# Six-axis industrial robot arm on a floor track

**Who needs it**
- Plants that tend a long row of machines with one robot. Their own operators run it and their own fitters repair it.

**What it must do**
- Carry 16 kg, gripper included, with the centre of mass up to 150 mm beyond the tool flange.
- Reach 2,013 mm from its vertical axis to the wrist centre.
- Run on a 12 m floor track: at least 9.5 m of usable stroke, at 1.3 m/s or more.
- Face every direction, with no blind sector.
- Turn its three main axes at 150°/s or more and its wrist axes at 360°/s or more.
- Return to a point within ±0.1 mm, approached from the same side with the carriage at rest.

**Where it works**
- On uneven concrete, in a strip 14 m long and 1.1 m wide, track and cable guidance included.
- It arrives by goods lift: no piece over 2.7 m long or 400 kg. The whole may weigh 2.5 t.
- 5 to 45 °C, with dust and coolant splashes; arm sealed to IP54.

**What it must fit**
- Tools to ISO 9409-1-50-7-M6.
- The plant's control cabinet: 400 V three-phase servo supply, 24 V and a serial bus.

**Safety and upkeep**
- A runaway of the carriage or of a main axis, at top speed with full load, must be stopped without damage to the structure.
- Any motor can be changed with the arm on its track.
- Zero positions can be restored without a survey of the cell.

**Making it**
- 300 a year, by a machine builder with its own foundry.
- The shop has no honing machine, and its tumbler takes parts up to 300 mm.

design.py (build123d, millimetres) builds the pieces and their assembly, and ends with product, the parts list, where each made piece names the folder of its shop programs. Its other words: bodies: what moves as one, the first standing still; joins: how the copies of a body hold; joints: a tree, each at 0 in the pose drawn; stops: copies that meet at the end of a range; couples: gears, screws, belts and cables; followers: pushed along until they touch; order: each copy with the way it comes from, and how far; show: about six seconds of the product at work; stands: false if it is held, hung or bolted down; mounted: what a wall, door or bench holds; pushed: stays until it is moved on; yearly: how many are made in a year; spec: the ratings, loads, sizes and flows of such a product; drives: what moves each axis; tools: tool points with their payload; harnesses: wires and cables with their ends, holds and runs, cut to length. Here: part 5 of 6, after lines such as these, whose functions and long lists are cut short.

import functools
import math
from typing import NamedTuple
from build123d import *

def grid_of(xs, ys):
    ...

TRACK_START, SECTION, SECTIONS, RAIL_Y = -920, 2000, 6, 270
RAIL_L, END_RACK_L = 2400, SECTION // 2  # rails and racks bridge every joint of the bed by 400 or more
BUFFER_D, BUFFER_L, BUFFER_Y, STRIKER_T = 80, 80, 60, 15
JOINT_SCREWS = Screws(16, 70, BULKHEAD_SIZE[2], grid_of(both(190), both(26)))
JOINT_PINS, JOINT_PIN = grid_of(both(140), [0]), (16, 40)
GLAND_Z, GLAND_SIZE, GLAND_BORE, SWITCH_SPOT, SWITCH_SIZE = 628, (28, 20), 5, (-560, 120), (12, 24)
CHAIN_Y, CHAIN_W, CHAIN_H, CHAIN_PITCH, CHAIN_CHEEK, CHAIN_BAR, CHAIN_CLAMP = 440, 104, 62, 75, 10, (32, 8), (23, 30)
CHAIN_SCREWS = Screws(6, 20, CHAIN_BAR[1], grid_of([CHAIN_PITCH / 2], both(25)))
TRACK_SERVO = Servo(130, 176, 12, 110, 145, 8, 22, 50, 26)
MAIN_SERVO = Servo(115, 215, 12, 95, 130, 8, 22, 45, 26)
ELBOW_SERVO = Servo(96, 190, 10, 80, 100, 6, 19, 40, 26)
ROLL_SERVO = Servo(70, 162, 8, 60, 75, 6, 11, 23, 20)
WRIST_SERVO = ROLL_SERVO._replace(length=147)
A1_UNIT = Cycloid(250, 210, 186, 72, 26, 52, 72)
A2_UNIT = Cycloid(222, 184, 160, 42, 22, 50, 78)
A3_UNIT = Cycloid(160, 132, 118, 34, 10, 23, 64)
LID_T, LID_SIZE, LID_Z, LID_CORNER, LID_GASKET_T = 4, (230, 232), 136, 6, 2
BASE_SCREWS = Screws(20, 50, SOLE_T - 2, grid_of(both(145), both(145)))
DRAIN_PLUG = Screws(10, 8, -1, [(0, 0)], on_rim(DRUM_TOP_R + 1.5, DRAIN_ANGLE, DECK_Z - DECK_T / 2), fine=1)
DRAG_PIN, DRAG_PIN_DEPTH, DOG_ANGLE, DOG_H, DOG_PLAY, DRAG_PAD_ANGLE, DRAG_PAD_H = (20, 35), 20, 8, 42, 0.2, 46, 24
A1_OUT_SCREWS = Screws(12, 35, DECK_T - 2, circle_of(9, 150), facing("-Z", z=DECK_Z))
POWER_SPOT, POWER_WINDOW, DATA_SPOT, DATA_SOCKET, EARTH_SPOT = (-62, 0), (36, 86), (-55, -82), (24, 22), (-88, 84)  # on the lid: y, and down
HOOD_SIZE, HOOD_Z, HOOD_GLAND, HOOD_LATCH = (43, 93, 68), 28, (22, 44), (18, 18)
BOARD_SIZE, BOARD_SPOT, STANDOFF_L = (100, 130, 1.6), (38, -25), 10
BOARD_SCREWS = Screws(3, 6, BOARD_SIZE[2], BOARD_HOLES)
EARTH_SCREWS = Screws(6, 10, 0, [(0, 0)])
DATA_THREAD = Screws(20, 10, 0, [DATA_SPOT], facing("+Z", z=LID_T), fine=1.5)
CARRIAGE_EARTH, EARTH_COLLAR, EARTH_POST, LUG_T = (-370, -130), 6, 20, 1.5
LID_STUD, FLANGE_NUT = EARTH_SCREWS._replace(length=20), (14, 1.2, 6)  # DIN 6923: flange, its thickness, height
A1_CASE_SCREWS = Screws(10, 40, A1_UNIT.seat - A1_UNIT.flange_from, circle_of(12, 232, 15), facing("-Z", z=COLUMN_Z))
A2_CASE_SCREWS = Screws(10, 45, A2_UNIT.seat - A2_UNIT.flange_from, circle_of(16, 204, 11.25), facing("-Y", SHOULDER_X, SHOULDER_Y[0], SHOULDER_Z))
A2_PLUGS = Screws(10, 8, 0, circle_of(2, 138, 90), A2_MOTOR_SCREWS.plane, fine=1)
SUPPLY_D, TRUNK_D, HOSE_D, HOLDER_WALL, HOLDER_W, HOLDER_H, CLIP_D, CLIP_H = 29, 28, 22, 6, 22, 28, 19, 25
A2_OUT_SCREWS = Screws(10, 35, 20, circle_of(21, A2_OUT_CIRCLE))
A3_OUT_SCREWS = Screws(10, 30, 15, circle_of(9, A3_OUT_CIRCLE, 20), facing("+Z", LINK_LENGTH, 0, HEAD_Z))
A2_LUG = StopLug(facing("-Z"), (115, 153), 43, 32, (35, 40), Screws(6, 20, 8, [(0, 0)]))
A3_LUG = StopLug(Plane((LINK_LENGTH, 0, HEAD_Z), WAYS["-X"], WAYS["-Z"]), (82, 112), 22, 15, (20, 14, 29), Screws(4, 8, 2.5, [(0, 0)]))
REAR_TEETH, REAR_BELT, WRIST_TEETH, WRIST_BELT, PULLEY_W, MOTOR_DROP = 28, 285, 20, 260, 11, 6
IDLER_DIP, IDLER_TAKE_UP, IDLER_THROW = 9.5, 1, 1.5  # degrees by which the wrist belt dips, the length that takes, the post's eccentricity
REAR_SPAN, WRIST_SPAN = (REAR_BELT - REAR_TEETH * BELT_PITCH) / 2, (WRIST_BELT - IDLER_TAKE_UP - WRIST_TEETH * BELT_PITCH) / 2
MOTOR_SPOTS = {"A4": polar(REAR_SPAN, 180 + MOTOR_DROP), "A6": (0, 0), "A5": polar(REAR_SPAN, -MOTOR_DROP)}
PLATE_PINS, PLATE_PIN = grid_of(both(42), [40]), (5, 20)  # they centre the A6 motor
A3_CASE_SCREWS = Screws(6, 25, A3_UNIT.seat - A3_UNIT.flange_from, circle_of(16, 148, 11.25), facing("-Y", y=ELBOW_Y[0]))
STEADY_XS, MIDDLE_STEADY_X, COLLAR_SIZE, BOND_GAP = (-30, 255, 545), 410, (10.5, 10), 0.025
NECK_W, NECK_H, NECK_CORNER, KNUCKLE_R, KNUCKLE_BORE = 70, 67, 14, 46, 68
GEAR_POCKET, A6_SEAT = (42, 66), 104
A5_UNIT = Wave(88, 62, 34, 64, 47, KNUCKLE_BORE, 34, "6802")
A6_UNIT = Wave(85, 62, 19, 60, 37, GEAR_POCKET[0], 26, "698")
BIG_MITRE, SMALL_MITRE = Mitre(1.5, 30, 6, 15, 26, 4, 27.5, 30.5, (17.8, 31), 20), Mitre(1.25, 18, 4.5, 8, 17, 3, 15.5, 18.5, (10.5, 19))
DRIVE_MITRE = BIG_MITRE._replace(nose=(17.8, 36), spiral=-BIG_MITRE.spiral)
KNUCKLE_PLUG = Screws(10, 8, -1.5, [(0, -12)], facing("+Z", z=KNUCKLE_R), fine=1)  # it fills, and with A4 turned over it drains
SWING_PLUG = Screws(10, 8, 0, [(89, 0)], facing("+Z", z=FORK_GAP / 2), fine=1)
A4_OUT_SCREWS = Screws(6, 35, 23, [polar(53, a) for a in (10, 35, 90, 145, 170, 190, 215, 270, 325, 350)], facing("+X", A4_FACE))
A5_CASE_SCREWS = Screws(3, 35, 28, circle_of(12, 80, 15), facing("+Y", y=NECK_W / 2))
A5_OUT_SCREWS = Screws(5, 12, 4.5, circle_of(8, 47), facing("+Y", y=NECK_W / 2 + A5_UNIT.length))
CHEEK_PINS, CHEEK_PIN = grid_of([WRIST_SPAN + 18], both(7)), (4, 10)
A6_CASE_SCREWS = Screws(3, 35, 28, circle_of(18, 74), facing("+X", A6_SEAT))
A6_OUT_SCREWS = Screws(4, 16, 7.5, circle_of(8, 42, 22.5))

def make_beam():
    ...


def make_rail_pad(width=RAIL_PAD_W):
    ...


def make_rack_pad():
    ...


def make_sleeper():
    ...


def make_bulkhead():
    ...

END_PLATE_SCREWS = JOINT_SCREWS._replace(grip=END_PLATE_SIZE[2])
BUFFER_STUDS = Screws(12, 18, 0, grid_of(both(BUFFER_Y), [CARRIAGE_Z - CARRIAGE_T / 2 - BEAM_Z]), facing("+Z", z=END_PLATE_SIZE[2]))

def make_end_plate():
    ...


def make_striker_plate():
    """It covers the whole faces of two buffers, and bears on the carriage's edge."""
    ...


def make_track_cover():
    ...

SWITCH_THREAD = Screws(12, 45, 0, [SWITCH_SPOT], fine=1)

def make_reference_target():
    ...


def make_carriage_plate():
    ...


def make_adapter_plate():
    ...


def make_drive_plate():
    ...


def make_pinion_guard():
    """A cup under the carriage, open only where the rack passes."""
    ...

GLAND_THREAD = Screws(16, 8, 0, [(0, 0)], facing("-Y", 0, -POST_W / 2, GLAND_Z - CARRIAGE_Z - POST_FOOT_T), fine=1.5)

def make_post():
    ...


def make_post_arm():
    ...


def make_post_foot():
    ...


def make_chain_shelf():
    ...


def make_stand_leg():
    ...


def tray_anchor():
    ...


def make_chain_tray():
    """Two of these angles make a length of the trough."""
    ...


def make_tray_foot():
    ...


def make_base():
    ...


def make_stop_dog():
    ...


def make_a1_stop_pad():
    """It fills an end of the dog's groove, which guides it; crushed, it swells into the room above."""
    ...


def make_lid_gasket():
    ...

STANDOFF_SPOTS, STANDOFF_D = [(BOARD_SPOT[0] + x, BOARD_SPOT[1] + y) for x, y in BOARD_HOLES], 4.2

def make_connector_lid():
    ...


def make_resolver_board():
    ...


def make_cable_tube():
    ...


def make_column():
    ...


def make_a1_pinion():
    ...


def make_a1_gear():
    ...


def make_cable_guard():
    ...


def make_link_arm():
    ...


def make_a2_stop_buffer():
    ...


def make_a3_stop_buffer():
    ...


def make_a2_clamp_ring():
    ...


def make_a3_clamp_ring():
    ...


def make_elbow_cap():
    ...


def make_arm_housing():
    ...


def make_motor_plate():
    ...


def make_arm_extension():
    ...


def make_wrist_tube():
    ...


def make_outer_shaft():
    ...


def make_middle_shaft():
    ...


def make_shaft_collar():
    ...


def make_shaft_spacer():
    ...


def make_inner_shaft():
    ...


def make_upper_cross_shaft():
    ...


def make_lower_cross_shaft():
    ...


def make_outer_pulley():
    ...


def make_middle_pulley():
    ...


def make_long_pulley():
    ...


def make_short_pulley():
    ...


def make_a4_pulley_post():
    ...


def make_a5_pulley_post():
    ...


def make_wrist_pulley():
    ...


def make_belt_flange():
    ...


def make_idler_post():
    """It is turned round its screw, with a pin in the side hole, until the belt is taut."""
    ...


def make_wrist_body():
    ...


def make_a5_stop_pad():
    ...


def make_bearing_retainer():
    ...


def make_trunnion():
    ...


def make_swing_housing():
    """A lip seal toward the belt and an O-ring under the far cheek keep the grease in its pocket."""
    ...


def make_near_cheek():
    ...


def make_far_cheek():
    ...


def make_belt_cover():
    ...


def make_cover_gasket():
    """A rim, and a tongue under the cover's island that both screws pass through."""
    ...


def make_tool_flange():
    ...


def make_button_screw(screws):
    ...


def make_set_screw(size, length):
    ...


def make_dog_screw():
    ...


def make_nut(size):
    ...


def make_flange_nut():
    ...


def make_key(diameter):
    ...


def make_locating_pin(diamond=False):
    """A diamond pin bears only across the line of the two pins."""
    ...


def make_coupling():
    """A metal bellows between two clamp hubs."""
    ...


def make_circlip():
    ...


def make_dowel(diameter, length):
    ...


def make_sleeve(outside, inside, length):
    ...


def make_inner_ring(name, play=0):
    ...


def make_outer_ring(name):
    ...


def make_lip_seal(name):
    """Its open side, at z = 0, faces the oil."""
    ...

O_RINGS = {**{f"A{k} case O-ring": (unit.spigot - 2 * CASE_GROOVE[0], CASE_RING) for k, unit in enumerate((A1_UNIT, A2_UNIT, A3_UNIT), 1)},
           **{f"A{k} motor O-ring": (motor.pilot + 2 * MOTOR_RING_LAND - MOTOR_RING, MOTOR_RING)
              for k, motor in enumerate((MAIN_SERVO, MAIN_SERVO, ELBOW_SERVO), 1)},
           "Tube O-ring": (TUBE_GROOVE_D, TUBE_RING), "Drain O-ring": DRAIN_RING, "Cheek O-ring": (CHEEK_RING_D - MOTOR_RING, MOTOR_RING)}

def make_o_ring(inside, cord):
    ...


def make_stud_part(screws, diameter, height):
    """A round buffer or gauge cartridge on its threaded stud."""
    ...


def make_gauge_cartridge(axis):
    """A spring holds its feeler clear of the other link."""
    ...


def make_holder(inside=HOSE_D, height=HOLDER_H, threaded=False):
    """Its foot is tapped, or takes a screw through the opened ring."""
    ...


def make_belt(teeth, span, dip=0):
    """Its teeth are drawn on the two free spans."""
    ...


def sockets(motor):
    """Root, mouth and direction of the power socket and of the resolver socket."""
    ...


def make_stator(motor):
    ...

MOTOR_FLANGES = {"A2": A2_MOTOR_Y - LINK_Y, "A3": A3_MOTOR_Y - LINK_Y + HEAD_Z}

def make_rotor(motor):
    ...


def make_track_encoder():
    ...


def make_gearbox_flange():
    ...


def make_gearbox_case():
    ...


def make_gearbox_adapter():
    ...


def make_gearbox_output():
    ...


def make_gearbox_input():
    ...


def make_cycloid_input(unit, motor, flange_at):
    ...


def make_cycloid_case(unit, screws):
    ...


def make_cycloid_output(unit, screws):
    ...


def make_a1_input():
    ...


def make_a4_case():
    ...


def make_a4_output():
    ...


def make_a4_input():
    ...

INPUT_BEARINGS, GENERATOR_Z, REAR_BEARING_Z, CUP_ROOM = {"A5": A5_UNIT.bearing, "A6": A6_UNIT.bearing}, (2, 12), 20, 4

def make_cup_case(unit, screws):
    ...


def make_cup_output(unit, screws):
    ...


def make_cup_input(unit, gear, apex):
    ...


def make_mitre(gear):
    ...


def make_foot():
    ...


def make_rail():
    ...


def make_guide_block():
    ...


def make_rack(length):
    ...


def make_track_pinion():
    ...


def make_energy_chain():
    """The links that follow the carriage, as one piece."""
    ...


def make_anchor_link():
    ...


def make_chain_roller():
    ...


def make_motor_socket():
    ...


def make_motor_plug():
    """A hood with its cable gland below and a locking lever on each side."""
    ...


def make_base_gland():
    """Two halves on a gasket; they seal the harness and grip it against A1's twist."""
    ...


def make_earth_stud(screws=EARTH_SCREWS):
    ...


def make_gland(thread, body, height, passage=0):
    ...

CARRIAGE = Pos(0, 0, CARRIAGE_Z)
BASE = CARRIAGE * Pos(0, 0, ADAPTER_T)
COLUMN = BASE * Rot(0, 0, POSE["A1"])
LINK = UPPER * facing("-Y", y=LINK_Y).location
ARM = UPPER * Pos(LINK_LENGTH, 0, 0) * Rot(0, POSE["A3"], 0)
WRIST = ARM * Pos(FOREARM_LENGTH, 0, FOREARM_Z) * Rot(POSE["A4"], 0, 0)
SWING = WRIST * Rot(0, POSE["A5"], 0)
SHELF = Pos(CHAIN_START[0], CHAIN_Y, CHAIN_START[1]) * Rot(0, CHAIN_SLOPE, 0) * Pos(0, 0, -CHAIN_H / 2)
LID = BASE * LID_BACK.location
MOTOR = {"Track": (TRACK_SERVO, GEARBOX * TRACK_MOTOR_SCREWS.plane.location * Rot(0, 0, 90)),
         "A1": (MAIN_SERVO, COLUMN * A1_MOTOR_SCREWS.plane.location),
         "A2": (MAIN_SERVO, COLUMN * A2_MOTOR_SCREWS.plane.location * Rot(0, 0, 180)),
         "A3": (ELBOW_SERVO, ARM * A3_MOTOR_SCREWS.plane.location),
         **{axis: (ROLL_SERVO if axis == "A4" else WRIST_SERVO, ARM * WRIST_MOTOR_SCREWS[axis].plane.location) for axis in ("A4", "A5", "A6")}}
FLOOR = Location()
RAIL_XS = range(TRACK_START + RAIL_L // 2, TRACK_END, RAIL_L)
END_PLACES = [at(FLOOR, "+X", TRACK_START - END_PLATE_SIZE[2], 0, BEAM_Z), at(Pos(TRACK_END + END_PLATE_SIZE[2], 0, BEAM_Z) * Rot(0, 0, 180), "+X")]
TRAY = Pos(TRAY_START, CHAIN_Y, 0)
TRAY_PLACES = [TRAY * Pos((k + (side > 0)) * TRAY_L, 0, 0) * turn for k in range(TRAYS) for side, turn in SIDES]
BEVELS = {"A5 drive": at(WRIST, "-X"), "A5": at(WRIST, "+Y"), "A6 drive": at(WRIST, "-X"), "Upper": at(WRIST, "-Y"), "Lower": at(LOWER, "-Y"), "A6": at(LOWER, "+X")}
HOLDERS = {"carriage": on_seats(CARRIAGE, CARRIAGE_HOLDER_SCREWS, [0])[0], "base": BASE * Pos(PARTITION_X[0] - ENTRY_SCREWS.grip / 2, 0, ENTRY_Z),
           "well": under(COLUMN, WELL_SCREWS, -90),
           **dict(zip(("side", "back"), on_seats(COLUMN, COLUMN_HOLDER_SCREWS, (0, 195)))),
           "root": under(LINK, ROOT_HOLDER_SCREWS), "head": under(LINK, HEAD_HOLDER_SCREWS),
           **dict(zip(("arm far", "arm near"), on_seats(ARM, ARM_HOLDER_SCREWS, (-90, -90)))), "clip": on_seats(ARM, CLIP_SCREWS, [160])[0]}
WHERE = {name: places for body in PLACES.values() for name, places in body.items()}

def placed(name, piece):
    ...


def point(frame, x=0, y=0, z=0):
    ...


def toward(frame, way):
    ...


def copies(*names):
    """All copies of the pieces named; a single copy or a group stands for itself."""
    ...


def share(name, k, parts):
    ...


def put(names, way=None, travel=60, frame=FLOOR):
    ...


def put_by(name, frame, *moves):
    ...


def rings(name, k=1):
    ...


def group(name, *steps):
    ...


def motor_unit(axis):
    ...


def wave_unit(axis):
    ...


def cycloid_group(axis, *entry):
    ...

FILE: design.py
def section_steps(k):
    return [group(f"section {k + 1}", put(share("Sleeper", k, SECTIONS)), put(share("Beam", k, SECTIONS), "+Z"),
                  put(share("Bulkhead", k, SECTIONS), "+Z", 150),
                  put([f"Rack pad-{k + 1}", f"Rail pad-{k + 1}", *["Reference target"] * (k == 0)], "+Z")),
            put(f"@section {k + 1}", "+Z", 250)]


def tray_steps(k):
    return [group(f"tray {k + 1}", put(f"Chain tray-{k + 1}"), put(share("Tray foot", k, len(TRAY_PLACES)), "+Y" if k % 2 else "-Y")), put(f"@tray {k + 1}", "+Z", 150)]


def geared_motor(axis):
    frame = MOTOR[axis][1]
    return group(f"{axis} drive", put(motor_unit(axis)), put(f"{axis} input gear", "-Z", 60, frame), put(f"{axis} draw screw", "-Z", 70, frame))


def belt_steps(axis, pulley):
    return [put(f"{axis} belt", "-X", 110, ARM),
            group(f"{axis} post", put(f"{axis} pulley post"), put(rings(f"{axis} pulley bearing"), "-X", 20, ARM)),
            group(f"{axis} pulley", put(pulley), put(f"@{axis} post", "+X", 20, ARM)),
            put(f"@{axis} pulley", "-X", 110, ARM), put(f"{axis} post screw", "-X", 130, ARM)]


def motor_steps(axis, unit):
    frame, k = MOTOR[axis][1], list(MOTOR_SPOTS).index(axis)
    return [put(unit, "+Z", 280, frame), *[put(share(f"Wrist motor {kind}", k, len(MOTOR_SPOTS)), "+Z", 200, frame) for kind in ("washer", "screw")]]


def bevel_steps(name):
    frame = BEVELS[name]
    return [put(f"{name} bevel key", "+X", 50, frame), put(f"{name} bevel gear", "-Z", 30, frame), put(f"{name} bevel screw", "+X", 60, frame)]


WRIST_STEPS = [
    put("Wrist body"), put("A5 stop pad-1", "-Z", 60, WRIST), put(["A5 stop pad-2", "Wrist oil plug"], "+Z", 60, WRIST),
    put(rings("Neck front bearing"), "-X", 150, WRIST), put("Neck lip seal", "-X", 150, WRIST),
    group("middle shaft", put("Middle shaft"), put(rings("Middle steady bearing"), "-X", 470, WRIST),
          put("Circlip-1", "+X", 170, WRIST), put(rings("Neck rear bearing"), "+X", 170, WRIST), put("Circlip-2", "+X", 170, WRIST)),
    # An anvil through the empty knuckle backs the front bearing's inner ring while the shaft is pressed in; the gear follows.
    put("@middle shaft", "-X", 170, WRIST),
    group("drive bevel", put("A5 drive bevel gear"), put(rings("Nose bearing"), "+X", 20, WRIST)),
    put_by("@drive bevel", WRIST, ("+X", 24), ("+Y", 80)), put("A5 drive bevel screw", "+Y", 60, WRIST),
    put("Bearing retainer", "-X", 760, WRIST), put("Retainer screw", "-X", 30, WRIST),
    group("inner shaft", put("Inner shaft"), put("Shaft collar", "+X", 40, WRIST),
          *[put(rings("Inner steady bearing", k), "-X", 620, WRIST) for k in range(len(STEADY_XS), 0, -1)]),
    put("@inner shaft", "-X", 920, WRIST), put("Inner shaft lip seal", "-X", 30, WRIST),
    put_by("A6 drive bevel key", WRIST, ("+Y", 3), ("+X", 10), ("+Y", 80)),
    put_by("A6 drive bevel gear", WRIST, ("+X", 14), ("+Y", 80)), put("A6 drive bevel screw", "+Y", 60, WRIST),
    group("A5 reducer", put(wave_unit("A5")), *bevel_steps("A5")),
    put("@A5 reducer", "+Y", 80, WRIST), put("A5 case screw", "+Y", 60, WRIST),
    group("trunnion", put("Trunnion"), put(rings("Upper bearing", 1), "+Y", 30, WRIST), put("Trunnion lip seal", "-Y", 30, WRIST),
          group("upper shaft", put("Upper cross shaft"), put(rings("Upper bearing", 2), "+Y", 70, WRIST)),
          put("@upper shaft", "-Y", 70, WRIST), *bevel_steps("Upper")),
    put("@trunnion", "-Y", 80, WRIST), put("Trunnion screw", "-Y", 60, WRIST),
    group("swing", put("Swing housing"), put(share("Cheek dowel", 0, 2), "-Y", 20, SWING), put(share("Cheek dowel", 1, 2), "+Y", 20, SWING),
          group("lower shaft", put("Lower cross shaft"), put(rings("Lower bearing", 2), "-Y", 130, SWING), put("Lower bevel key", "+X", 20, SWING)),
          put("Lower bevel gear", "+X", 90, SWING), put("@lower shaft", "+Y", 130, SWING), put("Shaft spacer-1", "-Y", 70, SWING),
          put("Lower shaft lip seal", "-Y", 60, SWING), put(rings("Lower bearing", 1), "-Y", 60, SWING), put("Shaft spacer-2", "-Y", 50, SWING),
          put("Lower bevel screw", "+X", 80, SWING), put("Swing grease plug", "+Z", 30, SWING),
          group("A6 reducer", put(wave_unit("A6")), *bevel_steps("A6")),
          put("@A6 reducer", "+X", 80, SWING), put("A6 case screw", "+X", 60, SWING),
          put("Tool flange", "+X", 30, SWING), put("A6 output screw", "+X", 40, SWING), put("Cheek O-ring", "+Y", 20, SWING),
          put("Near cheek", "-Y", 50, SWING), put(["Near cheek screw", "Cover dowel"], "-Y", 50, SWING)),
    put("@swing", "-Y", 150, SWING), put(rings("Fork bearing"), "-Y", 40, SWING),
    put("Far cheek", "+Y", 60, SWING), put(["Far cheek screw", "A5 output screw", "A5 gauge cartridge"], "+Y", 70, SWING),
    put("Upper pulley key", "+X", 70, WRIST), put("Lower pulley key", "+X", 60, SWING),
    put(["Upper pulley", "Lower pulley"], "-Y", 50, SWING), put("Upper pulley screw", "+X", 60, WRIST), put("Lower pulley screw", "+X", 60, SWING),
    put("A6 belt", "-Y", 30, SWING), put(["Upper belt flange", "Lower belt flange"], "-Y", 30, SWING),
    put(["Upper flange screw", "Lower flange screw"], "-Y", 30, SWING),
    group("idler", put("Idler post"), put(rings("Idler bearing"), "-Y", 20, SWING)), put("@idler", "-Y", 40, SWING), put("Idler screw", "-Y", 40, SWING),
    put("Cover gasket", "-Y", 40, SWING), put("Belt cover", "-Y", 50, SWING), put("Belt cover screw", "-Y", 50, SWING)]
ARM_STEPS = [
    put("Arm housing"), put("Cable clip", "-Z", 220, ARM), put("Arm holder screw-3", "-Z", 220, ARM),
    cycloid_group("A3"), put("@A3 reducer", "-Y", 120, ARM), put("A3 case screw", "-Y", 60, ARM),
    put(["A3 oil plug", "A3 motor O-ring", "Arm earth stud", "A3 gauge cartridge"], "+Y", 140, ARM),
    geared_motor("A3"), put("@A3 drive", "+Y", 240, ARM), put("A3 motor screw", "+Y", 230, ARM),
    group("forearm", put("Wrist tube"), put("Arm extension", "-X", 30, ARM), put("Wrist tube screw", "-X", 240, ARM)),
    put("@forearm", "+X", 30, ARM), put("Extension screw", "+X", 500, ARM),
    group("A4 reducer", put(wave_unit("A4")), put("Outer shaft", "-X", 60, ARM), put("Outer shaft screw", "+Y", 60, ARM)),
    put("@A4 reducer", "+X", 730, ARM), put("A4 case screw", "+X", 60, ARM), put("A4 lip seal", "+X", 30, ARM),
    put("A4 gauge cartridge", "+Y", 30, ARM), put(rings("Outer shaft bearing"), "-X", 140, ARM),
    put("Outer pulley", "-X", 130, ARM), put("Outer pulley screw", "+Z", 100, ARM),
    group("wrist", *WRIST_STEPS), put("@wrist", "+X", 780, ARM), *[put_by(screw, WRIST * Rot(math.degrees(math.atan2(z, y)), 0, 0), ("+X", 55), ("+Y", 110)) for screw, (y, z) in zip(copies("A4 output screw"), A4_OUT_SCREWS.points)],
    put(rings("Middle shaft bearing"), "-X", 110, ARM), *belt_steps("A4", "Long pulley"),
    put("Middle pulley", "-X", 110, ARM), put("Middle pulley screw", "+Z", 100, ARM), *belt_steps("A5", "Short pulley"),
    put("Motor plate dowel", "-X", 30, ARM), put("Motor plate", "-X", 60, ARM), put("Motor plate screw", "-X", 60, ARM),
    *motor_steps("A4", motor_unit("A4")), *motor_steps("A5", motor_unit("A5")),
    group("A6 drive", put(motor_unit("A6")), put("Coupling", "+X", 40, ARM), put("Coupling screw", "+Z", 50, ARM)), *motor_steps("A6", "@A6 drive"),
    put(["Long pulley screw", "Short pulley screw"], "+Z", 100, ARM), put(["Service plug", "Hub plug"], "+Z", 60, ARM),
    put("Arm holder", "-Z", 200, ARM), put(["Arm holder screw-1", "Arm holder screw-2"], "-Z", 200, ARM)]
LID_STEPS = [
    put("Connector lid"), put(["Standoff", "Motor socket", "Data socket", "Lid earth stud"], "-X"), put("Motor socket screw", "-X"), put("Earth nut", "+X"),
    put("Inner earth nut", "+X"), put("Resolver board", "+X"), put("Board screw", "+X"), put("Lid gasket", "+X")]
ROBOT_STEPS = [
    put("Column"), put(["A1 lip seal", "A1 stop pin"], "-Z", 90),
    group("A1 gear set", cycloid_group("A1", "A1 reducer input"), put("@A1 reducer"), put("A1 gear", "+Z"), put("A1 gear screw", "+Z")),
    put("@A1 gear set", "-Z", 80), put("A1 case screw", "-Z", 90),
    group("cable tube", put("Cable tube"), put("Tube O-ring", "+Z", 150)), put("@cable tube", "-Z", 160),
    group("base", put("Base"), put(["A1 stop pad", "Stop dog", "Drain O-ring"], "+Z", 80), put("A1 pad screw", "+Z"), put("Box screw", "-Y"),
          put("A1 drain plug", "+Z", 30, WHERE["A1 drain plug"][0])),
    put("@base", "-Z", 80), put("A1 output screw", "-Z", 260), put("A1 gauge cartridge", "+Z", 70, WHERE["A1 gauge cartridge"][0]),
    cycloid_group("A2"), put("@A2 reducer", "-Y", 190), put(["A2 case screw", "A1 oil plug-1"], "-Y", 160),
    put(["A2 oil plug", "A1 oil plug-2", "A2 motor O-ring", "A2 gauge cartridge", "Well holder", "Column earth stud"], "+Y", 220), put("Well holder screw", "-Y", 170),
    put(["Column holder", "A1 motor O-ring"], "+Z", 25), put("Column holder screw", "+Z", 330),
    group("A1 drive", put("A1 pinion"), put(rings("Pinion bearing"), "+Z", 130), put(motor_unit("A1"), "+Z"), put("A1 pinion screw", "-Z", 130)),
    put("@A1 drive", "+Z", 370), put("A1 motor screw", "+Z", 260), geared_motor("A2"), put("@A2 drive", "+Y", 300), put("A2 motor screw", "+Y", 260),
    group("link", put("Link arm"), put(["A2 clamp ring", "A3 clamp ring", "Link earth stud"], "+Z", 90, LINK),
          *[put(part, "+Z", 60, place) for name in ("A2 stop buffer", "A2 buffer screw", "A3 stop buffer", "A3 buffer screw")
            for part, place in zip(copies(name), WHERE[name])]),
    put("@link", "-Y", 130), put("A2 output screw", "-Y", 120),
    group("arm", *ARM_STEPS), put("@arm", "+Y", 60), put("A3 output screw", "-Y", 100), put("Elbow cap", "-Y", 80), put("Elbow cap screw", "-Y", 80),
    # The link arm's holders are shut round the hose outside its mouths, slid in along it, and screwed from outside.
    put_by("Link holder-1", LINK, ("+Z", 5), ("-X", 80), ("+Z", 90)), put_by("Link holder-2", LINK, ("+X", 67), ("+Z", 90)),
    put(["Root holder screw", "Head holder screw"], "-Z", 50, LINK),
    put(["Column earth nut", "Arm earth nut"], "+Y", 220), put("Link earth nut", "-Y", 90),
    put_by("Base gland", BASE, ("-X", 30), ("+Z", 60), ("-X", 140)), put("Base gland screw", "-X", 170),
    group("lid", *LID_STEPS), put("@lid", "-X", 200), put("Lid screw", "-X"), put("Cable guard", "+Z", 300), put("Guard screw", "+Z", 300)]
ORDER = [
    put("Foot"), *[step for k in range(SECTIONS) for step in section_steps(k)], put(["Foot screw", "Bed earth stud"], "+Z", 180),
    put("Joint dowel", "-X"), put("Joint screw", "-X", 80), put("Joint nut", "+X", 40),
    # The master rail and the racks are pushed against the rib; the second rail is set parallel from the first.
    *[put(share("Rail", k, len(RAIL_XS)), "+Z") for k in range(len(RAIL_XS))],
    *[put(rack, "+Z") for rack in ("End rack-1", *copies("Rack"), "End rack-2")], put(["Rail screw", "Rack screw"], "+Z"),
    put(share("Guide block", 1, 2), "-X", 1120), put(share("Guide block", 0, 2), "-X", 450),
    group("carriage plate", put("Carriage plate"), put("Pinion guard", "-Z"), put("Pinion guard screw", "-Z"),
          *[put(share(name, k, 2), way) for k, way in enumerate(("-X", "+X")) for name in ("Striker plate", "Striker screw")]),
    put("@carriage plate", "+Z", 90), put("Block screw", "+Z"),
    *[put(share(name, k, 2), way, travel, end) for k, end in enumerate(END_PLACES)
      for name, way, travel in (("End plate", "-Z", 60), ("End plate screw", "-Z", 80), ("End plate nut", "+Z", 40), ("Track buffer", "+Z", 30))],
    put(["Adapter plate", "Drive plate", "Reference switch", "Carriage earth stud", "Carriage holder"], "+Z"), put("Drive plate washer", "+Z"),
    put(["Adapter screw", "Drive plate screw", "Round locating pin", "Diamond locating pin", "Carriage holder screw"], "+Z", 80),
    group("gearbox", put(["Gearbox flange", "Gearbox case", "Gearbox adapter", "Gearbox output", "Gearbox input"]), put("Track pinion", "-Z")),
    put("@gearbox", "+Z", 150), put("Gearbox screw", "+Z", 240),
    put([*motor_unit("Track"), "Track encoder"], "+Z", 80), put("Track motor screw", "+Z", 300),
    group("post", put("Post foot"), put("Post", "+Z"), put("Post arm", "+Y"), put("Chain shelf", "+Y")),
    put("@post", "+Z", 520), put("Post screw", "+Z"), put("Post gland-1", "-Y", 30), put("Post gland-2", "-Z", 30),
    group("robot", *ROBOT_STEPS), put("@robot", "+Z", 100), put("Carriage earth nut", "+Z"), put(["Lid earth nut", "Motor plug"], "-X", 40),
    *[put_by(screw, BASE, ("+Z", 60), ("+Y" if y > 0 else "-Y", 500)) for screw, (_, y) in zip(copies("Base screw"), BASE_SCREWS.points)],
    put("Bed earth nut", "+Z", 180), put(share("Track cover", 0, 2), "-Y", 120), put(share("Track cover screw", 0, 2), "-Y"),
    put(share("Track cover", 1, 2), "+Y", 120), put(share("Track cover screw", 1, 2), "+Y"),
    put("Stand leg", "+Z"), put("Chain roller", "+Z", 90), put(share("Roller screw", 0, 2), "-Y", 30), put(share("Roller screw", 1, 2), "+Y", 30),
    *[step for k in range(len(TRAY_PLACES)) for step in tray_steps(k)],
    {"put": ["Energy chain-1", "Anchor link-1"], "in_place": "threaded"},  # unrolled into the tray and laid over the rollers
    put("Chain anchor screw", "+Z", 20), put("Chain screw", "+Z", 25, SHELF), put("Chain nut", "-Z", 20, SHELF)]


# ---- Wiring. The cabinet stands apart; its cables come through the energy chain.
# 400 V, three-phase, from one amplifier channel a motor: track 4.8 A, A1 and A2 7 A, A3 3.8 A, A4 2 A, A5 and A6 1.6 A.
#   The arm's motors are reached through the motor cable and the motor socket, the track's through a servo cable.
# 24 V from the cabinet's brake outputs, 1 A a brake at most, on a pair beside each motor's phases.
# 24 V, 0.5 A, and the serial bus through the data cable to J7 of the resolver board. The board makes 5 V and 3.3 V for its chips
#   and for the excitation; J1 to J6 read each axis' resolver and winding sensor, and take the screens of its pairs.
# The track's resolver and its reference switch (24 V) go straight to the cabinet's inputs.
# The stop buttons on the console and the gate of the cell's fence cut the amplifiers and the brake outputs, so that all
#   brakes close. The fence guards arm, carriage and rack. The cabinet holds the fuses; the board has its own, 0.5 A.
# Earth: 16 mm2 to the bed, the carriage and the stud in the base's lid. From that stud's inner end, without a plug between,
#   a wire each to column, link arm and arm housing; likewise to every motor, and to the motor socket's leading contact.
#   Bolted joint faces are bare.
# A1 twists the 340 mm of the harness that lie on its axis by 545 degrees a metre, which no three-core motor cable bears. Each phase
#   is therefore a cable of its own, with ETFE insulation, a wrapped screen and a sheath; at 3.5 across or less these bear 570.
#   Their screens take no pin: they are clamped all round, in the motor plug's shell and on the socket's earthed screen frame.
# Each axis has two screened cables with 600 V sheaths: one for excitation and winding sensor, one for sine and cosine. Their drain
#   wires share pin 9 at both ends, and touch no earth on the arm. A closed hose covers all that lies outside the base.
MOTOR_WIRES = {"A1": (1.5, 7), "A2": (1.5, 7), "A3": (0.75, 3.8), "A4": (0.75, 2), "A5": (0.75, 1.6), "A6": (0.75, 1.6)}  # mm2, A
MOTOR_CORES, MOTOR_EARTH_PIN = [("U", 1, "black"), ("V", 2, "brown"), ("W", 6, "grey")], 3
PHASE_D, RESOLVER_CABLE_D, SCREEN = {1.5: 3.5, 0.75: 3.2}, 3.5, ("SCREEN", 9, "screen")
BRAKE_CORES = [("BRAKE+", 4, "red"), ("BRAKE-", 5, "blue")]
RESOLVER_CABLES = [[("EXC+", 1, "white"), ("EXC-", 2, "brown"), ("TEMP{}", 7, "red"), ("GND", 8, "blue"), SCREEN],
                   [("SIN{}+", 3, "green"), ("SIN{}-", 4, "yellow"), ("COS{}+", 5, "grey"), ("COS{}-", 6, "pink"), SCREEN]]
DATA_CORES = [("+24V", 1, "brown"), ("GND", 2, "white"), ("BUS_A", 3, "green"), ("BUS_B", 4, "yellow")]
SOCKET_PINS = {**dict(enumerate(grid_of((-9, -3, 3, 9), range(-27, 28, 6)), 1)), "PE": (0, 36)}


def motor_ends(axis):
    motor, frame = MOTOR[axis]
    size = "M17" if motor.small else "M23"
    return {f"{axis} {name}": {"on": f"{axis} motor-1", "by": f"{size} {pins}", "at": point(frame, *mouth), "out": toward(frame, way), "keyed": "lead length and label"}
            for (name, pins), (_, mouth, way) in zip((("power", 6), ("resolver", 12)), sockets(motor))}


def held(name, copy, height=HOLDER_H):
    return {name: {"by": copy, "at": point(HOLDERS[name], z=height), "along": toward(HOLDERS[name], "+X")}}


def earth_ring(name, way, frame=None, height=EARTH_COLLAR):
    frame = frame or WHERE[name][0]
    return {"on": f"{name}-1", "by": f"ring M{EARTH_SCREWS.size}", "at": point(frame, z=height), "out": toward(frame, way), "row": toward(frame, "+Z")}


def fork(frame, spot, way):
    return {"at": point(frame, *spot), "along": toward(frame, way)}


def lead(start, length, end, frame=FLOOR, *spots, **more):
    return {"via": [start, length, *[point(frame, *spot) for spot in spots], end], **more}


def phase_cables(k, axis):
    size, amps = MOTOR_WIRES[axis]
    return [{"kind": f"1x{size} screened torsion robot cable, ETFE, 600 V", "d": PHASE_D[size], "from": "supply", "to": f"{axis} power",
             "cores": [[f"{axis} {core}", str(6 * k + pin), str(pin), colour, amps]]} for core, pin, colour in MOTOR_CORES]


def brake_wires(k, axis):
    return [[f"{axis} {core}", f"supply.{6 * k + pin}", f"{axis} power.{pin}", f"0.5 mm2 flex 600 V {colour}", 1] for core, pin, colour in BRAKE_CORES]


def earth_wire(end, size):
    return ["PE", "earth splice.1", end, f"{size} mm2 flex 600 V green-yellow"]


def signal_cable(kind, diameter, start, end, cores, number=0):
    return {"kind": kind, "d": diameter, "from": start, "to": end,
            "cores": [[net.format(number), str(pin), str(pin), colour, 0.1] for net, pin, colour in cores]}


def resolver_cables(k):
    return [signal_cable("2x2x0.08 screened torsion robot cable, twisted pairs, ETFE, 600 V", RESOLVER_CABLE_D, f"J{k}", f"A{k} resolver", cores, k)
            for cores in RESOLVER_CABLES]


# Each motor's fork, with the lengths to its power plug and its resolver plug
MOTOR_LEADS = {"A1": ("motor fork", 90, 120), "A2": ("motor fork", 100, 125), "A3": ("elbow fork", 135, 135),
               "A4": ("wrist fork", 190, 165), "A5": ("wrist fork", 86, 90), "A6": ("wrist fork", 120, 105)}
LINK_EARTHS = {"Column": ("+Y", "well fork", 105), "Link": ("+X", "root", 215), "Arm": ("+X", "elbow fork", 125)}
HOSE = "sleeve"  # a thin, smooth protective hose
ROBOT_HARNESS = {
    "name": "Robot", "after": "@arm",
    "ends": {"supply": {"on": "Motor socket-1", "by": "ferrule", "at": point(LID, *POWER_SPOT, -6), "out": toward(LID, "-Z"),
                        "pins": {str(pin): point(LID * Pos(*POWER_SPOT), x, y, -6) for pin, (x, y) in SOCKET_PINS.items()}},
             "base earth": {**earth_ring("Lid earth stud", "+X", WHERE["Inner earth nut"][0], -LUG_T), "after": "Earth nut-1"},
             "earth splice": {"by": "splice", "body": "carriage", **fork(BASE, (-195, -50, 70), (0.8, 0.6, 0))},
             **{f"J{k}": {"board": "Resolver board-1", "ref": f"J{k}", "keyed": "lead length and label"} for k in range(1, 7)},
             **{f"{name} earth": earth_ring(f"{name} earth stud", way) for name, (way, *_) in LINK_EARTHS.items()},
             **{name: end for axis in MOTOR_WIRES for name, end in motor_ends(axis).items()}},
    "holds": {**held("base", "Base gland-1", 0), **held("well", "Well holder-1"), **held("side", "Column holder-1"), **held("back", "Column holder-2"),
              **held("root", "Link holder-1"), **held("head", "Link holder-2"), **held("arm far", "Arm holder-1"), **held("arm near", "Arm holder-2"),
              **held("clip", "Cable clip-1", CLIP_H),
              "board fork": fork(BASE, (-170, 30, 135), "-Z"), "base fork": fork(HOLDERS["base"], (-32, 0, 0), "+X"),
              "well fork": fork(COLUMN, (0, 62, 520), (0, 1, 0)), "motor fork": fork(COLUMN, (15, 115, 555), "+Z"),
              "elbow fork": fork(ARM, (150, 125, 30), (-0.6, 0.2, -0.75)), "wrist fork": fork(ARM, (-62, 58, 68), (-0.8, -0.6, 0))},
    "runs": [*[lead(f"J{k}", length, "board fork") for k, length in enumerate((115, 90, 75, 120, 100, 82), 1)],
             lead("board fork", 105, "base fork", cover="braid"), lead("supply", 165, "base fork"), lead("base fork", 32, "base", cover="braid"),
             lead("base earth", 60, "earth splice"), lead("earth splice", 90, "base fork"),
             lead("base", 500, "well", BASE, (-22, 0, 70), (0, 0, 140), (0, 0, 300), cover="braid"),
             lead("well", 95, "well fork", cover=HOSE), lead("well fork", 70, "motor fork", cover=HOSE),
             lead("well fork", 265, "back", COLUMN, (-3, 128, 470), (-40, 133, 378), cover=HOSE),
             lead("back", 455, "side", COLUMN, (-165, 82, 364), (-194, 20, 364), (-192, -50, 364), (-155, -105, 362), (-90, -136, 362), cover=HOSE),
             lead("side", 470, "root", COLUMN, (95, -160, 360), (140, -205, 420), (155, -215, 480), (117, -190, 560), cover=HOSE),
             lead("root", 672, "head", cover=HOSE),
             lead("head", 520, "arm near", ARM, (55, -150, -62), (14, -210, -18), (27, -240, 33), (100, -220, 77), (180, -160, 75), cover=HOSE),
             lead("arm near", 104, "arm far", cover=HOSE), lead("arm far", 95, "elbow fork", cover=HOSE),
             lead("elbow fork", 215, "clip", ARM, (80, 120, 40), (30, 95, 68), cover=HOSE), lead("clip", 30, "wrist fork", cover=HOSE),
             *[lead(start, length, f"{axis} {name}", cover="sleeve") for axis, (start, *lengths) in MOTOR_LEADS.items()
               for name, length in zip(("power", "resolver"), lengths)],
             *[lead(start, length, f"{name} earth") for name, (_, start, length) in LINK_EARTHS.items()]],
    "wires": [earth_wire("base earth.1", 4), earth_wire("supply.PE", 1.5), *[earth_wire(f"{name} earth.1", 1.5) for name in LINK_EARTHS],
              *[earth_wire(f"{axis} power.{MOTOR_EARTH_PIN}", size) for axis, (size, _) in MOTOR_WIRES.items()],
              *[wire for k, axis in enumerate(MOTOR_WIRES) for wire in brake_wires(k, axis)]],
    "cables": [cable for k, axis in enumerate(MOTOR_WIRES) for cable in phase_cables(k, axis) + resolver_cables(k + 1)]}
DATA_HARNESS = {
    "name": "Data", "after": "Board screw-1",
    "ends": {"J7": {"board": "Resolver board-1", "ref": "J7"},
             "socket": {"on": "Data socket-1", "by": "solder", "at": point(LID, *DATA_SPOT, LID_T - DATA_THREAD.length), "out": toward(LID, "-Z"), "row": toward(LID, "+X"), "pitch": 3}},
    "runs": [lead("J7", 175, "socket", BASE, (-195, -15, 135), (-192, -40, 195))],
    "cables": [signal_cable("4x0.14 screened cable, twisted pairs", 4.5, "J7", "socket", DATA_CORES)]}
CHAIN_MOUTH = SHELF * Pos(0, 0, CHAIN_H / 2)
HOOD = WHERE["Motor plug"][0]


def from_chain(y=0):
    return {"on": "Energy chain-1", "by": "lead", "at": point(CHAIN_MOUTH, CHAIN_CLAMP[0], y), "out": toward(CHAIN_MOUTH, "-X")}


CHAIN_CABLES = {"hood": ("grey robot motor cable", 20, 7), "data": ("data cable", 9, 0.5), "Track power": ("servo cable", 13, 4.8),
                "Track resolver": ("resolver cable", 10, 0.1), "switch": ("3x0.34 grey sensor cable", GLAND_BORE, 0.2)}
EARTH_WIRE = "16 mm2 flex green-yellow"


def chain_cable(name, end=None):
    kind, diameter, amps = CHAIN_CABLES[name]
    return {"kind": kind, "d": diameter, "from": "chain", "to": end or name, "amps": amps}


CARRIAGE_HARNESS = {
    "name": "Carriage",
    "ends": {"chain": from_chain(), **motor_ends("Track"),
             "hood": {"on": "Motor socket-1", "drawn": "Motor plug-1", "by": "heavy-duty 40", "amps": 16,
                      "at": point(HOOD, 0, HOOD_SIZE[1] / 2 + HOOD_GLAND[0], HOOD_GLAND[1]), "out": toward(HOOD, "+Y")},
             "data": {"on": "Data socket-1", "by": "M23 9", "at": point(LID, *DATA_SPOT, LID_T + DATA_SOCKET[1]), "out": toward(LID, "+Z")},
             "earth": {**earth_ring("Carriage earth stud", "-X"), "after": "Carriage holder screw-1"}},
    "holds": {"motor fork": fork(FLOOR, (-645, 5, 325), "+X"),
              **held("carriage", "Carriage holder-1"), "base fork": fork(FLOOR, (-495, 40, 309), "+X")},
    "runs": [lead("chain", 675, "motor fork", FLOOR, (-712, 405, 665), (-728, 320, 622), (-720, 160, 545), (-722, 80, 435), (-705, 25, 350), cover="grey spiral"),
             lead("motor fork", 475, "Track power", FLOOR, (-600, -20, 355), (-660, -50, 440), (-730, -90, 520), (-780, -130, 595)),
             lead("motor fork", 500, "Track resolver", FLOOR, (-600, -5, 362), (-660, -35, 450), (-715, -80, 545), (-752, -132, 660)),
             lead("motor fork", 134, "carriage", cover="ties"), lead("carriage", 26, "base fork"),
             lead("base fork", 265, "hood", FLOOR, (-400, -20, 296), cover="grey sleeve"),
             lead("base fork", 340, "data", FLOOR, (-430, -10, 370), (-420, -45, 473), (-385, -55, 520)),
             lead("base fork", 240, "earth", FLOOR, (-445, -20, 292), (-440, -100, 288))],
    "wires": [["PE", "chain.1", "earth.1", EARTH_WIRE]],
    "cables": [chain_cable(name) for name in CHAIN_CABLES if name != "switch"]}
EARTH_HARNESS = {
    "name": "Earth lead", "after": "@robot",
    "ends": {"lid": earth_ring("Lid earth stud", "-X"), "carriage": earth_ring("Carriage earth stud", "+X", height=EARTH_COLLAR + LUG_T)},
    "runs": [lead("lid", 160, "carriage", FLOOR, (-275, -140, 345), (-320, -135, 300))],
    "wires": [["PE", "lid.1", "carriage.1", EARTH_WIRE]]}
SWITCH_HARNESS = {
    "name": "Reference switch",
    "ends": {"chain": from_chain(-34),
             "switch": {"on": "Reference switch-1", "by": "M12 4", "at": point(CARRIAGE, *SWITCH_SPOT, SWITCH_SIZE[1]), "out": toward(CARRIAGE, "+Z"), "fitted_in_place": True}},
    "holds": {**{name: {"by": f"Post gland-{k}", "at": point(gland, z=GLAND_SIZE[1] / 2), "along": toward(gland, "+Z")}
                 for k, (name, gland) in enumerate(zip(("front", "under"), WHERE["Post gland"]), 1)},
              "hose": fork(WHERE["Post gland"][0], (0, 0, GLAND_SIZE[1] + 10), "+Z")},
    "runs": [lead("chain", 315, "under", FLOOR, (-700, 402, 662), (-718, 378, 600), (-690, 345, 535)), lead("under", 220, "front"), lead("front", 20, "hose"),
             lead("hose", 365, "switch", FLOOR, (-660, 100, 590), (-670, 110, 440), (-610, 115, 400), cover="grey conduit 12")],
    "cables": [chain_cable("switch")]}
# The cables run unbroken through the chain; their two ends are listed apart
ANCHOR = TRAY * tray_anchor().location
CABINET_HARNESS = {
    "name": "Cabinet leads",
    "ends": {"chain": {"on": "Anchor link-1", "by": "lead", "at": point(ANCHOR, CHAIN_CLAMP[0], 0, CHAIN_H / 2), "out": toward(ANCHOR, "-X")},
             "cabinet": {"by": "open", "at": point(ANCHOR, -350, 0, CHAIN_H / 3), "out": toward(ANCHOR, "+X")}},
    "runs": [lead("chain", 375, "cabinet", cover="ties")],
    "wires": [["PE", "cabinet.1", "chain.1", EARTH_WIRE]],
    "cables": [chain_cable(name, "cabinet") for name in CHAIN_CABLES]}
BED_HARNESS = {
    "name": "Bed earth", "after": "Bed earth stud-1",
    "ends": {"bed": earth_ring("Bed earth stud", "-X"), "cabinet": {"by": "open", "at": point(ANCHOR, -350, -50, CHAIN_H / 3), "out": toward(ANCHOR, "+X")}},
    "runs": [lead("bed", 155, "cabinet")],
    "wires": [["PE", "cabinet.1", "bed.1", EARTH_WIRE]]}
HARNESSES = [ROBOT_HARNESS, DATA_HARNESS, CARRIAGE_HARNESS, EARTH_HARNESS, SWITCH_HARNESS, CABINET_HARNESS, BED_HARNESS]


if __name__ == "__main__":
    assembly = Compound(children=[
        *placed("Beam", make_beam()),  # Beam
        *placed("Rail pad", make_rail_pad()),  # Rail pad
        *placed("Rack pad", make_rack_pad()),  # Rack pad
        *placed("Sleeper", make_sleeper()),  # Sleeper
        *placed("Bulkhead", make_bulkhead()),  # Bulkhead
        *placed("End plate", make_end_plate()),  # End plate
        *placed("Track cover", make_track_cover()),  # Track cover
        *placed("Stand leg", make_stand_leg()),  # Stand leg
        *placed("Chain tray", make_chain_tray()),  # Chain tray
        *placed("Tray foot", make_tray_foot()),  # Tray foot
        *placed("Carriage plate", make_carriage_plate()),  # Carriage plate
        *placed("Striker plate", make_striker_plate()),  # Striker plate
        *placed("Adapter plate", make_adapter_plate()),  # Adapter plate
        *placed("Drive plate", make_drive_plate()),  # Drive plate
        *placed("Pinion guard", make_pinion_guard()),  # Pinion guard
        *placed("Post foot", make_post_foot()),  # Post foot
        *placed("Post", make_post()),  # Post
        *placed("Post arm", make_post_arm()),  # Post arm
        *placed("Chain shelf", make_chain_shelf()),  # Chain shelf
        *placed("Base", make_base()),  # Base
        *placed("Stop dog", make_stop_dog()),  # Stop dog
        *placed("A1 stop pad", make_a1_stop_pad()),  # A1 stop pad
        *placed("Lid gasket", make_lid_gasket()),  # Lid gasket
        *placed("Cable tube", make_cable_tube()),  # Cable tube
        *placed("Connector lid", make_connector_lid()),  # Connector lid
        *placed("Resolver board", make_resolver_board()),  # Resolver board
        *placed("Column", make_column()),  # Column
        *placed("Cable guard", make_cable_guard()),  # Cable guard
        *placed("A1 gear", make_a1_gear()),  # A1 gear
        *placed("A1 pinion", make_a1_pinion()),  # A1 pinion
        *placed("Link arm", make_link_arm()),  # Link arm
        *placed("A2 clamp ring", make_a2_clamp_ring()),  # A2 clamp ring
        *placed("A3 clamp ring", make_a3_clamp_ring()),  # A3 clamp ring
        *placed("Elbow cap", make_elbow_cap()),  # Elbow cap
        *placed("Arm housing", make_arm_housing()),  # Arm housing
        *placed("Motor plate", make_motor_plate()),  # Motor plate
        *placed("Arm extension", make_arm_extension()),  # Arm extension
        *placed("Wrist tube", make_wrist_tube()),  # Wrist tube
        *placed("Outer shaft", make_outer_shaft()),  # Outer shaft
        *placed("Inner shaft", make_inner_shaft()),  # Inner shaft
        *placed("Upper cross shaft", make_upper_cross_shaft()),  # Upper cross shaft
        *placed("Shaft collar", make_shaft_collar()),  # Shaft collar
        *placed("Shaft spacer", make_shaft_spacer()),  # Shaft spacer
        *placed("A4 pulley post", make_a4_pulley_post()),  # A4 pulley post
        *placed("A5 pulley post", make_a5_pulley_post()),  # A5 pulley post
        *placed("Middle shaft", make_middle_shaft()),  # Middle shaft
        *placed("Lower cross shaft", make_lower_cross_shaft()),  # Lower cross shaft
        *placed("Outer pulley", make_outer_pulley()),  # Outer pulley
        *placed("Middle pulley", make_middle_pulley()),  # Middle pulley
        *placed("Long pulley", make_long_pulley()),  # Long pulley
        *placed("Short pulley", make_short_pulley()),  # Short pulley
        *placed("Upper pulley", make_wrist_pulley()),  # Upper pulley
        *placed("Lower pulley", make_wrist_pulley()),  # Lower pulley
        *placed("Trunnion", make_trunnion()),  # Trunnion
        *placed("Wrist body", make_wrist_body()),  # Wrist body
        *placed("A5 stop pad", make_a5_stop_pad()),  # A5 stop pad
        *placed("Swing housing", make_swing_housing()),  # Swing housing
        *placed("Near cheek", make_near_cheek()),  # Near cheek
        *placed("Far cheek", make_far_cheek()),  # Far cheek
        *placed("Belt cover", make_belt_cover()),  # Belt cover
        *placed("Cover gasket", make_cover_gasket()),  # Cover gasket
        *placed("Tool flange", make_tool_flange()),  # Tool flange
        *placed("Idler post", make_idler_post()),  # Idler post

        *placed("Upper belt flange", make_belt_flange()),  # Upper belt flange
        *placed("Lower belt flange", make_belt_flange()),  # Lower belt flange
        *placed("Bearing retainer", make_bearing_retainer()),  # Bearing retainer
        *placed("Reference target", make_reference_target()),  # Reference target
        *placed("Foot", make_foot()),  # Foot
        *placed("Joint nut", make_nut(JOINT_SCREWS.size)),  # Joint nut
        *placed("End plate nut", make_nut(END_PLATE_SCREWS.size)),  # End plate nut
        *placed("Rail", make_rail()),  # Rail
        *placed("Guide block", make_guide_block()),  # Guide block
        *placed("Rack", make_rack(SECTION)),  # Rack
        *placed("End rack", make_rack(END_RACK_L)),  # End rack
        *placed("Track pinion", make_track_pinion()),  # Track pinion
        *placed("Track buffer", make_stud_part(BUFFER_STUDS, BUFFER_D, BUFFER_L)),  # Track buffer
        *placed("Chain roller", make_chain_roller()),  # Chain roller
        *placed("Energy chain", make_energy_chain()),  # Energy chain
        *placed("Anchor link", make_anchor_link()),  # Anchor link
        *placed("Gearbox flange", make_gearbox_flange()),  # Gearbox flange
        *placed("Gearbox case", make_gearbox_case()),  # Gearbox case
        *placed("Gearbox adapter", make_gearbox_adapter()),  # Gearbox adapter
        *placed("Gearbox output", make_gearbox_output()),  # Gearbox output
        *placed("Gearbox input", make_gearbox_input()),  # Gearbox input
        *placed("Track encoder", make_track_encoder()),  # Track encoder
        *placed("Track motor", make_stator(TRACK_SERVO)),  # Track motor
        *placed("Track rotor", make_rotor(TRACK_SERVO)),  # Track rotor
        *placed("A1 motor", make_stator(MAIN_SERVO)),  # A1 motor
        *placed("A1 rotor", make_rotor(MAIN_SERVO)),  # A1 rotor
        *placed("A2 motor", make_stator(MAIN_SERVO)),  # A2 motor
        *placed("A2 rotor", make_rotor(MAIN_SERVO)),  # A2 rotor
        *placed("A3 motor", make_stator(ELBOW_SERVO)),  # A3 motor
        *placed("A3 rotor", make_rotor(ELBOW_SERVO)),  # A3 rotor
        *placed("A4 motor", make_stator(ROLL_SERVO)),  # A4 motor
        *placed("A4 rotor", make_rotor(ROLL_SERVO)),  # A4 rotor
        *placed("A5 motor", make_stator(WRIST_SERVO)),  # A5 motor
        *placed("A5 rotor", make_rotor(WRIST_SERVO)),  # A5 rotor
        *placed("A6 motor", make_stator(WRIST_SERVO)),  # A6 motor
        *placed("A6 rotor", make_rotor(WRIST_SERVO)),  # A6 rotor
        *placed("A1 reducer case", make_cycloid_case(A1_UNIT, A1_CASE_SCREWS)),  # A1 reducer case
        *placed("A1 reducer output", make_cycloid_output(A1_UNIT, A1_OUT_SCREWS)),  # A1 reducer output
        *placed("A1 case O-ring", make_o_ring(*O_RINGS["A1 case O-ring"])),  # A1 case O-ring
        *placed("A2 reducer case", make_cycloid_case(A2_UNIT, A2_CASE_SCREWS)),  # A2 reducer case
        *placed("A2 reducer output", make_cycloid_output(A2_UNIT, A2_OUT_SCREWS)),  # A2 reducer output
        *placed("A2 case O-ring", make_o_ring(*O_RINGS["A2 case O-ring"])),  # A2 case O-ring
        *placed("A3 reducer case", make_cycloid_case(A3_UNIT, A3_CASE_SCREWS)),  # A3 reducer case
        *placed("A3 reducer output", make_cycloid_output(A3_UNIT, A3_OUT_SCREWS)),  # A3 reducer output
        *placed("A3 case O-ring", make_o_ring(*O_RINGS["A3 case O-ring"])),  # A3 case O-ring
        *placed("A1 reducer input", make_a1_input()),  # A1 reducer input
        *placed("A2 input gear", make_cycloid_input(A2_UNIT, MAIN_SERVO, MOTOR_FLANGES["A2"])),  # A2 input gear
        *placed("A3 input gear", make_cycloid_input(A3_UNIT, ELBOW_SERVO, MOTOR_FLANGES["A3"])),  # A3 input gear
        *placed("A4 circular spline", make_a4_case()),  # A4 circular spline
        *placed("A4 flexspline", make_a4_output()),  # A4 flexspline
        *placed("A4 wave generator", make_a4_input()),  # A4 wave generator
        *placed("A5 circular spline", make_cup_case(A5_UNIT, A5_CASE_SCREWS)),  # A5 circular spline
        *placed("A5 flexspline", make_cup_output(A5_UNIT, A5_OUT_SCREWS)),  # A5 flexspline
        *placed("A5 wave generator", make_cup_input(A5_UNIT, BIG_MITRE, NECK_W / 2)),  # A5 wave generator
        *placed("A5 front bearing inner ring", make_inner_ring(INPUT_BEARINGS["A5"])),  # A5 front bearing inner ring
        *placed("A5 front bearing outer ring", make_outer_ring(INPUT_BEARINGS["A5"])),  # A5 front bearing outer ring
        *placed("A5 rear bearing inner ring", make_inner_ring(INPUT_BEARINGS["A5"])),  # A5 rear bearing inner ring
        *placed("A5 rear bearing outer ring", make_outer_ring(INPUT_BEARINGS["A5"])),  # A5 rear bearing outer ring
        *placed("A6 circular spline", make_cup_case(A6_UNIT, A6_CASE_SCREWS)),  # A6 circular spline
        *placed("A6 flexspline", make_cup_output(A6_UNIT, A6_OUT_SCREWS)),  # A6 flexspline
        *placed("A6 wave generator", make_cup_input(A6_UNIT, SMALL_MITRE, A6_SEAT - WRIST_SPAN)),  # A6 wave generator
        *placed("A6 front bearing inner ring", make_inner_ring(INPUT_BEARINGS["A6"])),  # A6 front bearing inner ring
        *placed("A6 front bearing outer ring", make_outer_ring(INPUT_BEARINGS["A6"])),  # A6 front bearing outer ring
        *placed("A6 rear bearing inner ring", make_inner_ring(INPUT_BEARINGS["A6"])),  # A6 rear bearing inner ring
        *placed("A6 rear bearing outer ring", make_outer_ring(INPUT_BEARINGS["A6"])),  # A6 rear bearing outer ring
        *placed("Coupling", make_coupling()),  # Coupling
        *placed("A5 drive bevel gear", make_mitre(DRIVE_MITRE)),  # A5 drive bevel gear
        *placed("A5 bevel gear", make_mitre(BIG_MITRE)),  # A5 bevel gear
        *placed("A6 drive bevel gear", make_mitre(SMALL_MITRE)),  # A6 drive bevel gear
        *placed("Upper bevel gear", make_mitre(SMALL_MITRE)),  # Upper bevel gear
        *placed("Lower bevel gear", make_mitre(SMALL_MITRE)),  # Lower bevel gear
        *placed("A6 bevel gear", make_mitre(SMALL_MITRE)),  # A6 bevel gear
        *placed("A4 belt", make_belt(REAR_TEETH, REAR_SPAN)),  # A4 belt
        *placed("A5 belt", make_belt(REAR_TEETH, REAR_SPAN)),  # A5 belt
        *placed("A6 belt", make_belt(WRIST_TEETH, WRIST_SPAN, IDLER_DIP)),  # A6 belt
        *placed("Outer shaft bearing inner ring", make_inner_ring("6905")),  # Outer shaft bearing inner ring
        *placed("Outer shaft bearing outer ring", make_outer_ring("6905")),  # Outer shaft bearing outer ring
        *placed("Middle shaft bearing inner ring", make_inner_ring("6802")),  # Middle shaft bearing inner ring
        *placed("Middle shaft bearing outer ring", make_outer_ring("6802")),  # Middle shaft bearing outer ring
        *placed("Neck rear bearing inner ring", make_inner_ring("6902")),  # Neck rear bearing inner ring
        *placed("Neck rear bearing outer ring", make_outer_ring("6902")),  # Neck rear bearing outer ring
        *placed("Neck front bearing inner ring", make_inner_ring("6802")),  # Neck front bearing inner ring
        *placed("Neck front bearing outer ring", make_outer_ring("6802")),  # Neck front bearing outer ring
        *placed("Upper bearing inner ring", make_inner_ring("698")),  # Upper bearing inner ring
        *placed("Upper bearing outer ring", make_outer_ring("698")),  # Upper bearing outer ring
        *placed("Fork bearing inner ring", make_inner_ring("6805")),  # Fork bearing inner ring
        *placed("Fork bearing outer ring", make_outer_ring("6805")),  # Fork bearing outer ring
        *placed("Lower bearing inner ring", make_inner_ring("698")),  # Lower bearing inner ring
        *placed("Lower bearing outer ring", make_outer_ring("698")),  # Lower bearing outer ring
        *placed("Nose bearing inner ring", make_inner_ring("688")),  # Nose bearing inner ring
        *placed("Nose bearing outer ring", make_outer_ring("688")),  # Nose bearing outer ring
        *placed("Inner steady bearing inner ring", make_inner_ring("MR128", BOND_GAP)),  # Inner steady bearing inner ring
        *placed("Inner steady bearing outer ring", make_outer_ring("MR128")),  # Inner steady bearing outer ring
        *placed("Middle steady bearing inner ring", make_inner_ring("6702", BOND_GAP)),  # Middle steady bearing inner ring
        *placed("Middle steady bearing outer ring", make_outer_ring("6702")),  # Middle steady bearing outer ring
        *placed("A4 pulley bearing inner ring", make_inner_ring("6001")),  # A4 pulley bearing inner ring
        *placed("A4 pulley bearing outer ring", make_outer_ring("6001")),  # A4 pulley bearing outer ring
        *placed("A5 pulley bearing inner ring", make_inner_ring("6001")),  # A5 pulley bearing inner ring
        *placed("A5 pulley bearing outer ring", make_outer_ring("6001")),  # A5 pulley bearing outer ring
        *placed("A1 lip seal", make_lip_seal("A1")),  # A1 lip seal
        *placed("A4 lip seal", make_lip_seal("A4")),  # A4 lip seal
        *placed("Lower shaft lip seal", make_lip_seal("Lower shaft")),  # Lower shaft lip seal
        *placed("Cheek O-ring", make_o_ring(*O_RINGS["Cheek O-ring"])),  # Cheek O-ring
        *placed("Neck lip seal", make_lip_seal("Neck")),  # Neck lip seal
        *placed("Trunnion lip seal", make_lip_seal("Trunnion")),  # Trunnion lip seal
        *placed("Inner shaft lip seal", make_lip_seal("Inner shaft")),  # Inner shaft lip seal
        *placed("Round locating pin", make_locating_pin()),  # Round locating pin
        *placed("Diamond locating pin", make_locating_pin(diamond=True)),  # Diamond locating pin
        *placed("Joint dowel", make_dowel(*JOINT_PIN)),  # Joint dowel
        *placed("Motor plate dowel", make_dowel(*PLATE_PIN)),  # Motor plate dowel
        *placed("Cover dowel", make_dowel(*CHEEK_PIN)),  # Cover dowel
        *placed("Cheek dowel", make_dowel(*CHEEK_PIN)),  # Cheek dowel
        *placed("A1 stop pin", make_dowel(*DRAG_PIN)),  # A1 stop pin
        *placed("A2 stop buffer", make_a2_stop_buffer()),  # A2 stop buffer
        *placed("A2 buffer screw", make_button_screw(A2_LUG.screw)),  # A2 buffer screw
        *placed("A3 stop buffer", make_a3_stop_buffer()),  # A3 stop buffer
        *placed("A3 buffer screw", make_button_screw(A3_LUG.screw)),  # A3 buffer screw
        *placed("A1 gauge cartridge", make_gauge_cartridge("A1")),  # A1 gauge cartridge
        *placed("A2 gauge cartridge", make_gauge_cartridge("A2")),  # A2 gauge cartridge
        *placed("A3 gauge cartridge", make_gauge_cartridge("A3")),  # A3 gauge cartridge
        *placed("A4 gauge cartridge", make_gauge_cartridge("A4")),  # A4 gauge cartridge
        *placed("A5 gauge cartridge", make_gauge_cartridge("A5")),  # A5 gauge cartridge
        *placed("Carriage holder", make_holder(SUPPLY_D)),  # Carriage holder
        *placed("Base gland", make_base_gland()),  # Base gland
        *placed("Well holder", make_holder(TRUNK_D, HOLDER_H, True)),  # Well holder
        *placed("Column holder", make_holder()),  # Column holder
        *placed("Link holder", make_holder(HOSE_D, HOLDER_H, True)),  # Link holder
        *placed("Arm holder", make_holder()),  # Arm holder
        *placed("Cable clip", make_holder(CLIP_D, CLIP_H)),  # Cable clip
        *placed("Motor socket", make_motor_socket()),  # Motor socket
        *placed("Motor plug", make_motor_plug()),  # Motor plug
        *placed("Data socket", make_gland(DATA_THREAD, *DATA_SOCKET)),  # Data socket
        *placed("Post gland", make_gland(GLAND_THREAD, *GLAND_SIZE, GLAND_BORE)),  # Post gland
        *placed("Reference switch", make_gland(SWITCH_THREAD, *SWITCH_SIZE)),  # Reference switch
        *placed("Lid earth stud", make_earth_stud(LID_STUD)),  # Lid earth stud
        *placed("Carriage earth stud", make_earth_stud()),  # Carriage earth stud
        *placed("Standoff", make_sleeve(STANDOFF_D, BOARD_SCREWS.size, STANDOFF_L)),  # Standoff
        *placed("A1 oil plug", make_set_screw(A2_PLUGS.size, A2_PLUGS.length)),  # A1 oil plug
        *placed("A2 oil plug", make_set_screw(A2_PLUGS.size, A2_PLUGS.length)),  # A2 oil plug
        *placed("A3 oil plug", make_set_screw(A2_PLUGS.size, A2_PLUGS.length)),  # A3 oil plug
        *placed("Service plug", make_set_screw(A2_PLUGS.size, A2_PLUGS.length)),  # Service plug
        *placed("A1 drain plug", make_set_screw(DRAIN_PLUG.size, DRAIN_PLUG.length)),  # A1 drain plug
        *placed("Wrist oil plug", make_set_screw(KNUCKLE_PLUG.size, KNUCKLE_PLUG.length)),  # Wrist oil plug
        *placed("Swing grease plug", make_set_screw(SWING_PLUG.size, SWING_PLUG.length)),  # Swing grease plug
        *placed("A5 drive bevel screw", make_dog_screw()),  # A5 drive bevel screw
        *placed("Outer shaft screw", make_dog_screw()),  # Outer shaft screw
        *placed("A1 motor O-ring", make_o_ring(*O_RINGS["A1 motor O-ring"])),  # A1 motor O-ring
        *placed("A2 motor O-ring", make_o_ring(*O_RINGS["A2 motor O-ring"])),  # A2 motor O-ring
        *placed("A3 motor O-ring", make_o_ring(*O_RINGS["A3 motor O-ring"])),  # A3 motor O-ring
        *placed("Tube O-ring", make_o_ring(*O_RINGS["Tube O-ring"])),  # Tube O-ring
        *placed("Drain O-ring", make_o_ring(*O_RINGS["Drain O-ring"])),  # Drain O-ring
        *placed("Chain nut", make_nut(CHAIN_SCREWS.size)),  # Chain nut
        *placed("Earth nut", make_nut(EARTH_SCREWS.size)),  # Earth nut
        *placed("Bed earth stud", make_earth_stud()),  # Bed earth stud
        *placed("Column earth stud", make_earth_stud()),  # Column earth stud
        *placed("Link earth stud", make_earth_stud()),  # Link earth stud
        *placed("Arm earth stud", make_earth_stud()),  # Arm earth stud
        *placed("Bed earth nut", make_flange_nut()),  # Bed earth nut
        *placed("Carriage earth nut", make_flange_nut()),  # Carriage earth nut
        *placed("Lid earth nut", make_flange_nut()),  # Lid earth nut
        *placed("Inner earth nut", make_flange_nut()),  # Inner earth nut
        *placed("Column earth nut", make_flange_nut()),  # Column earth nut
        *placed("Link earth nut", make_flange_nut()),  # Link earth nut
        *placed("Arm earth nut", make_flange_nut()),  # Arm earth nut
        *placed("Pinion bearing inner ring", make_inner_ring("6908")),  # Pinion bearing inner ring
        *placed("Pinion bearing outer ring", make_outer_ring("6908")),  # Pinion bearing outer ring
        *placed("Idler bearing inner ring", make_inner_ring("6001")),  # Idler bearing inner ring
        *placed("Idler bearing outer ring", make_outer_ring("6001")),  # Idler bearing outer ring
        *placed("Circlip", make_circlip()),  # Circlip
        *placed("A5 bevel key", make_key(BIG_MITRE.bore)),  # A5 bevel key
        *placed("A6 drive bevel key", make_key(SMALL_MITRE.bore)),  # A6 drive bevel key
        *placed("Upper bevel key", make_key(SMALL_MITRE.bore)),  # Upper bevel key
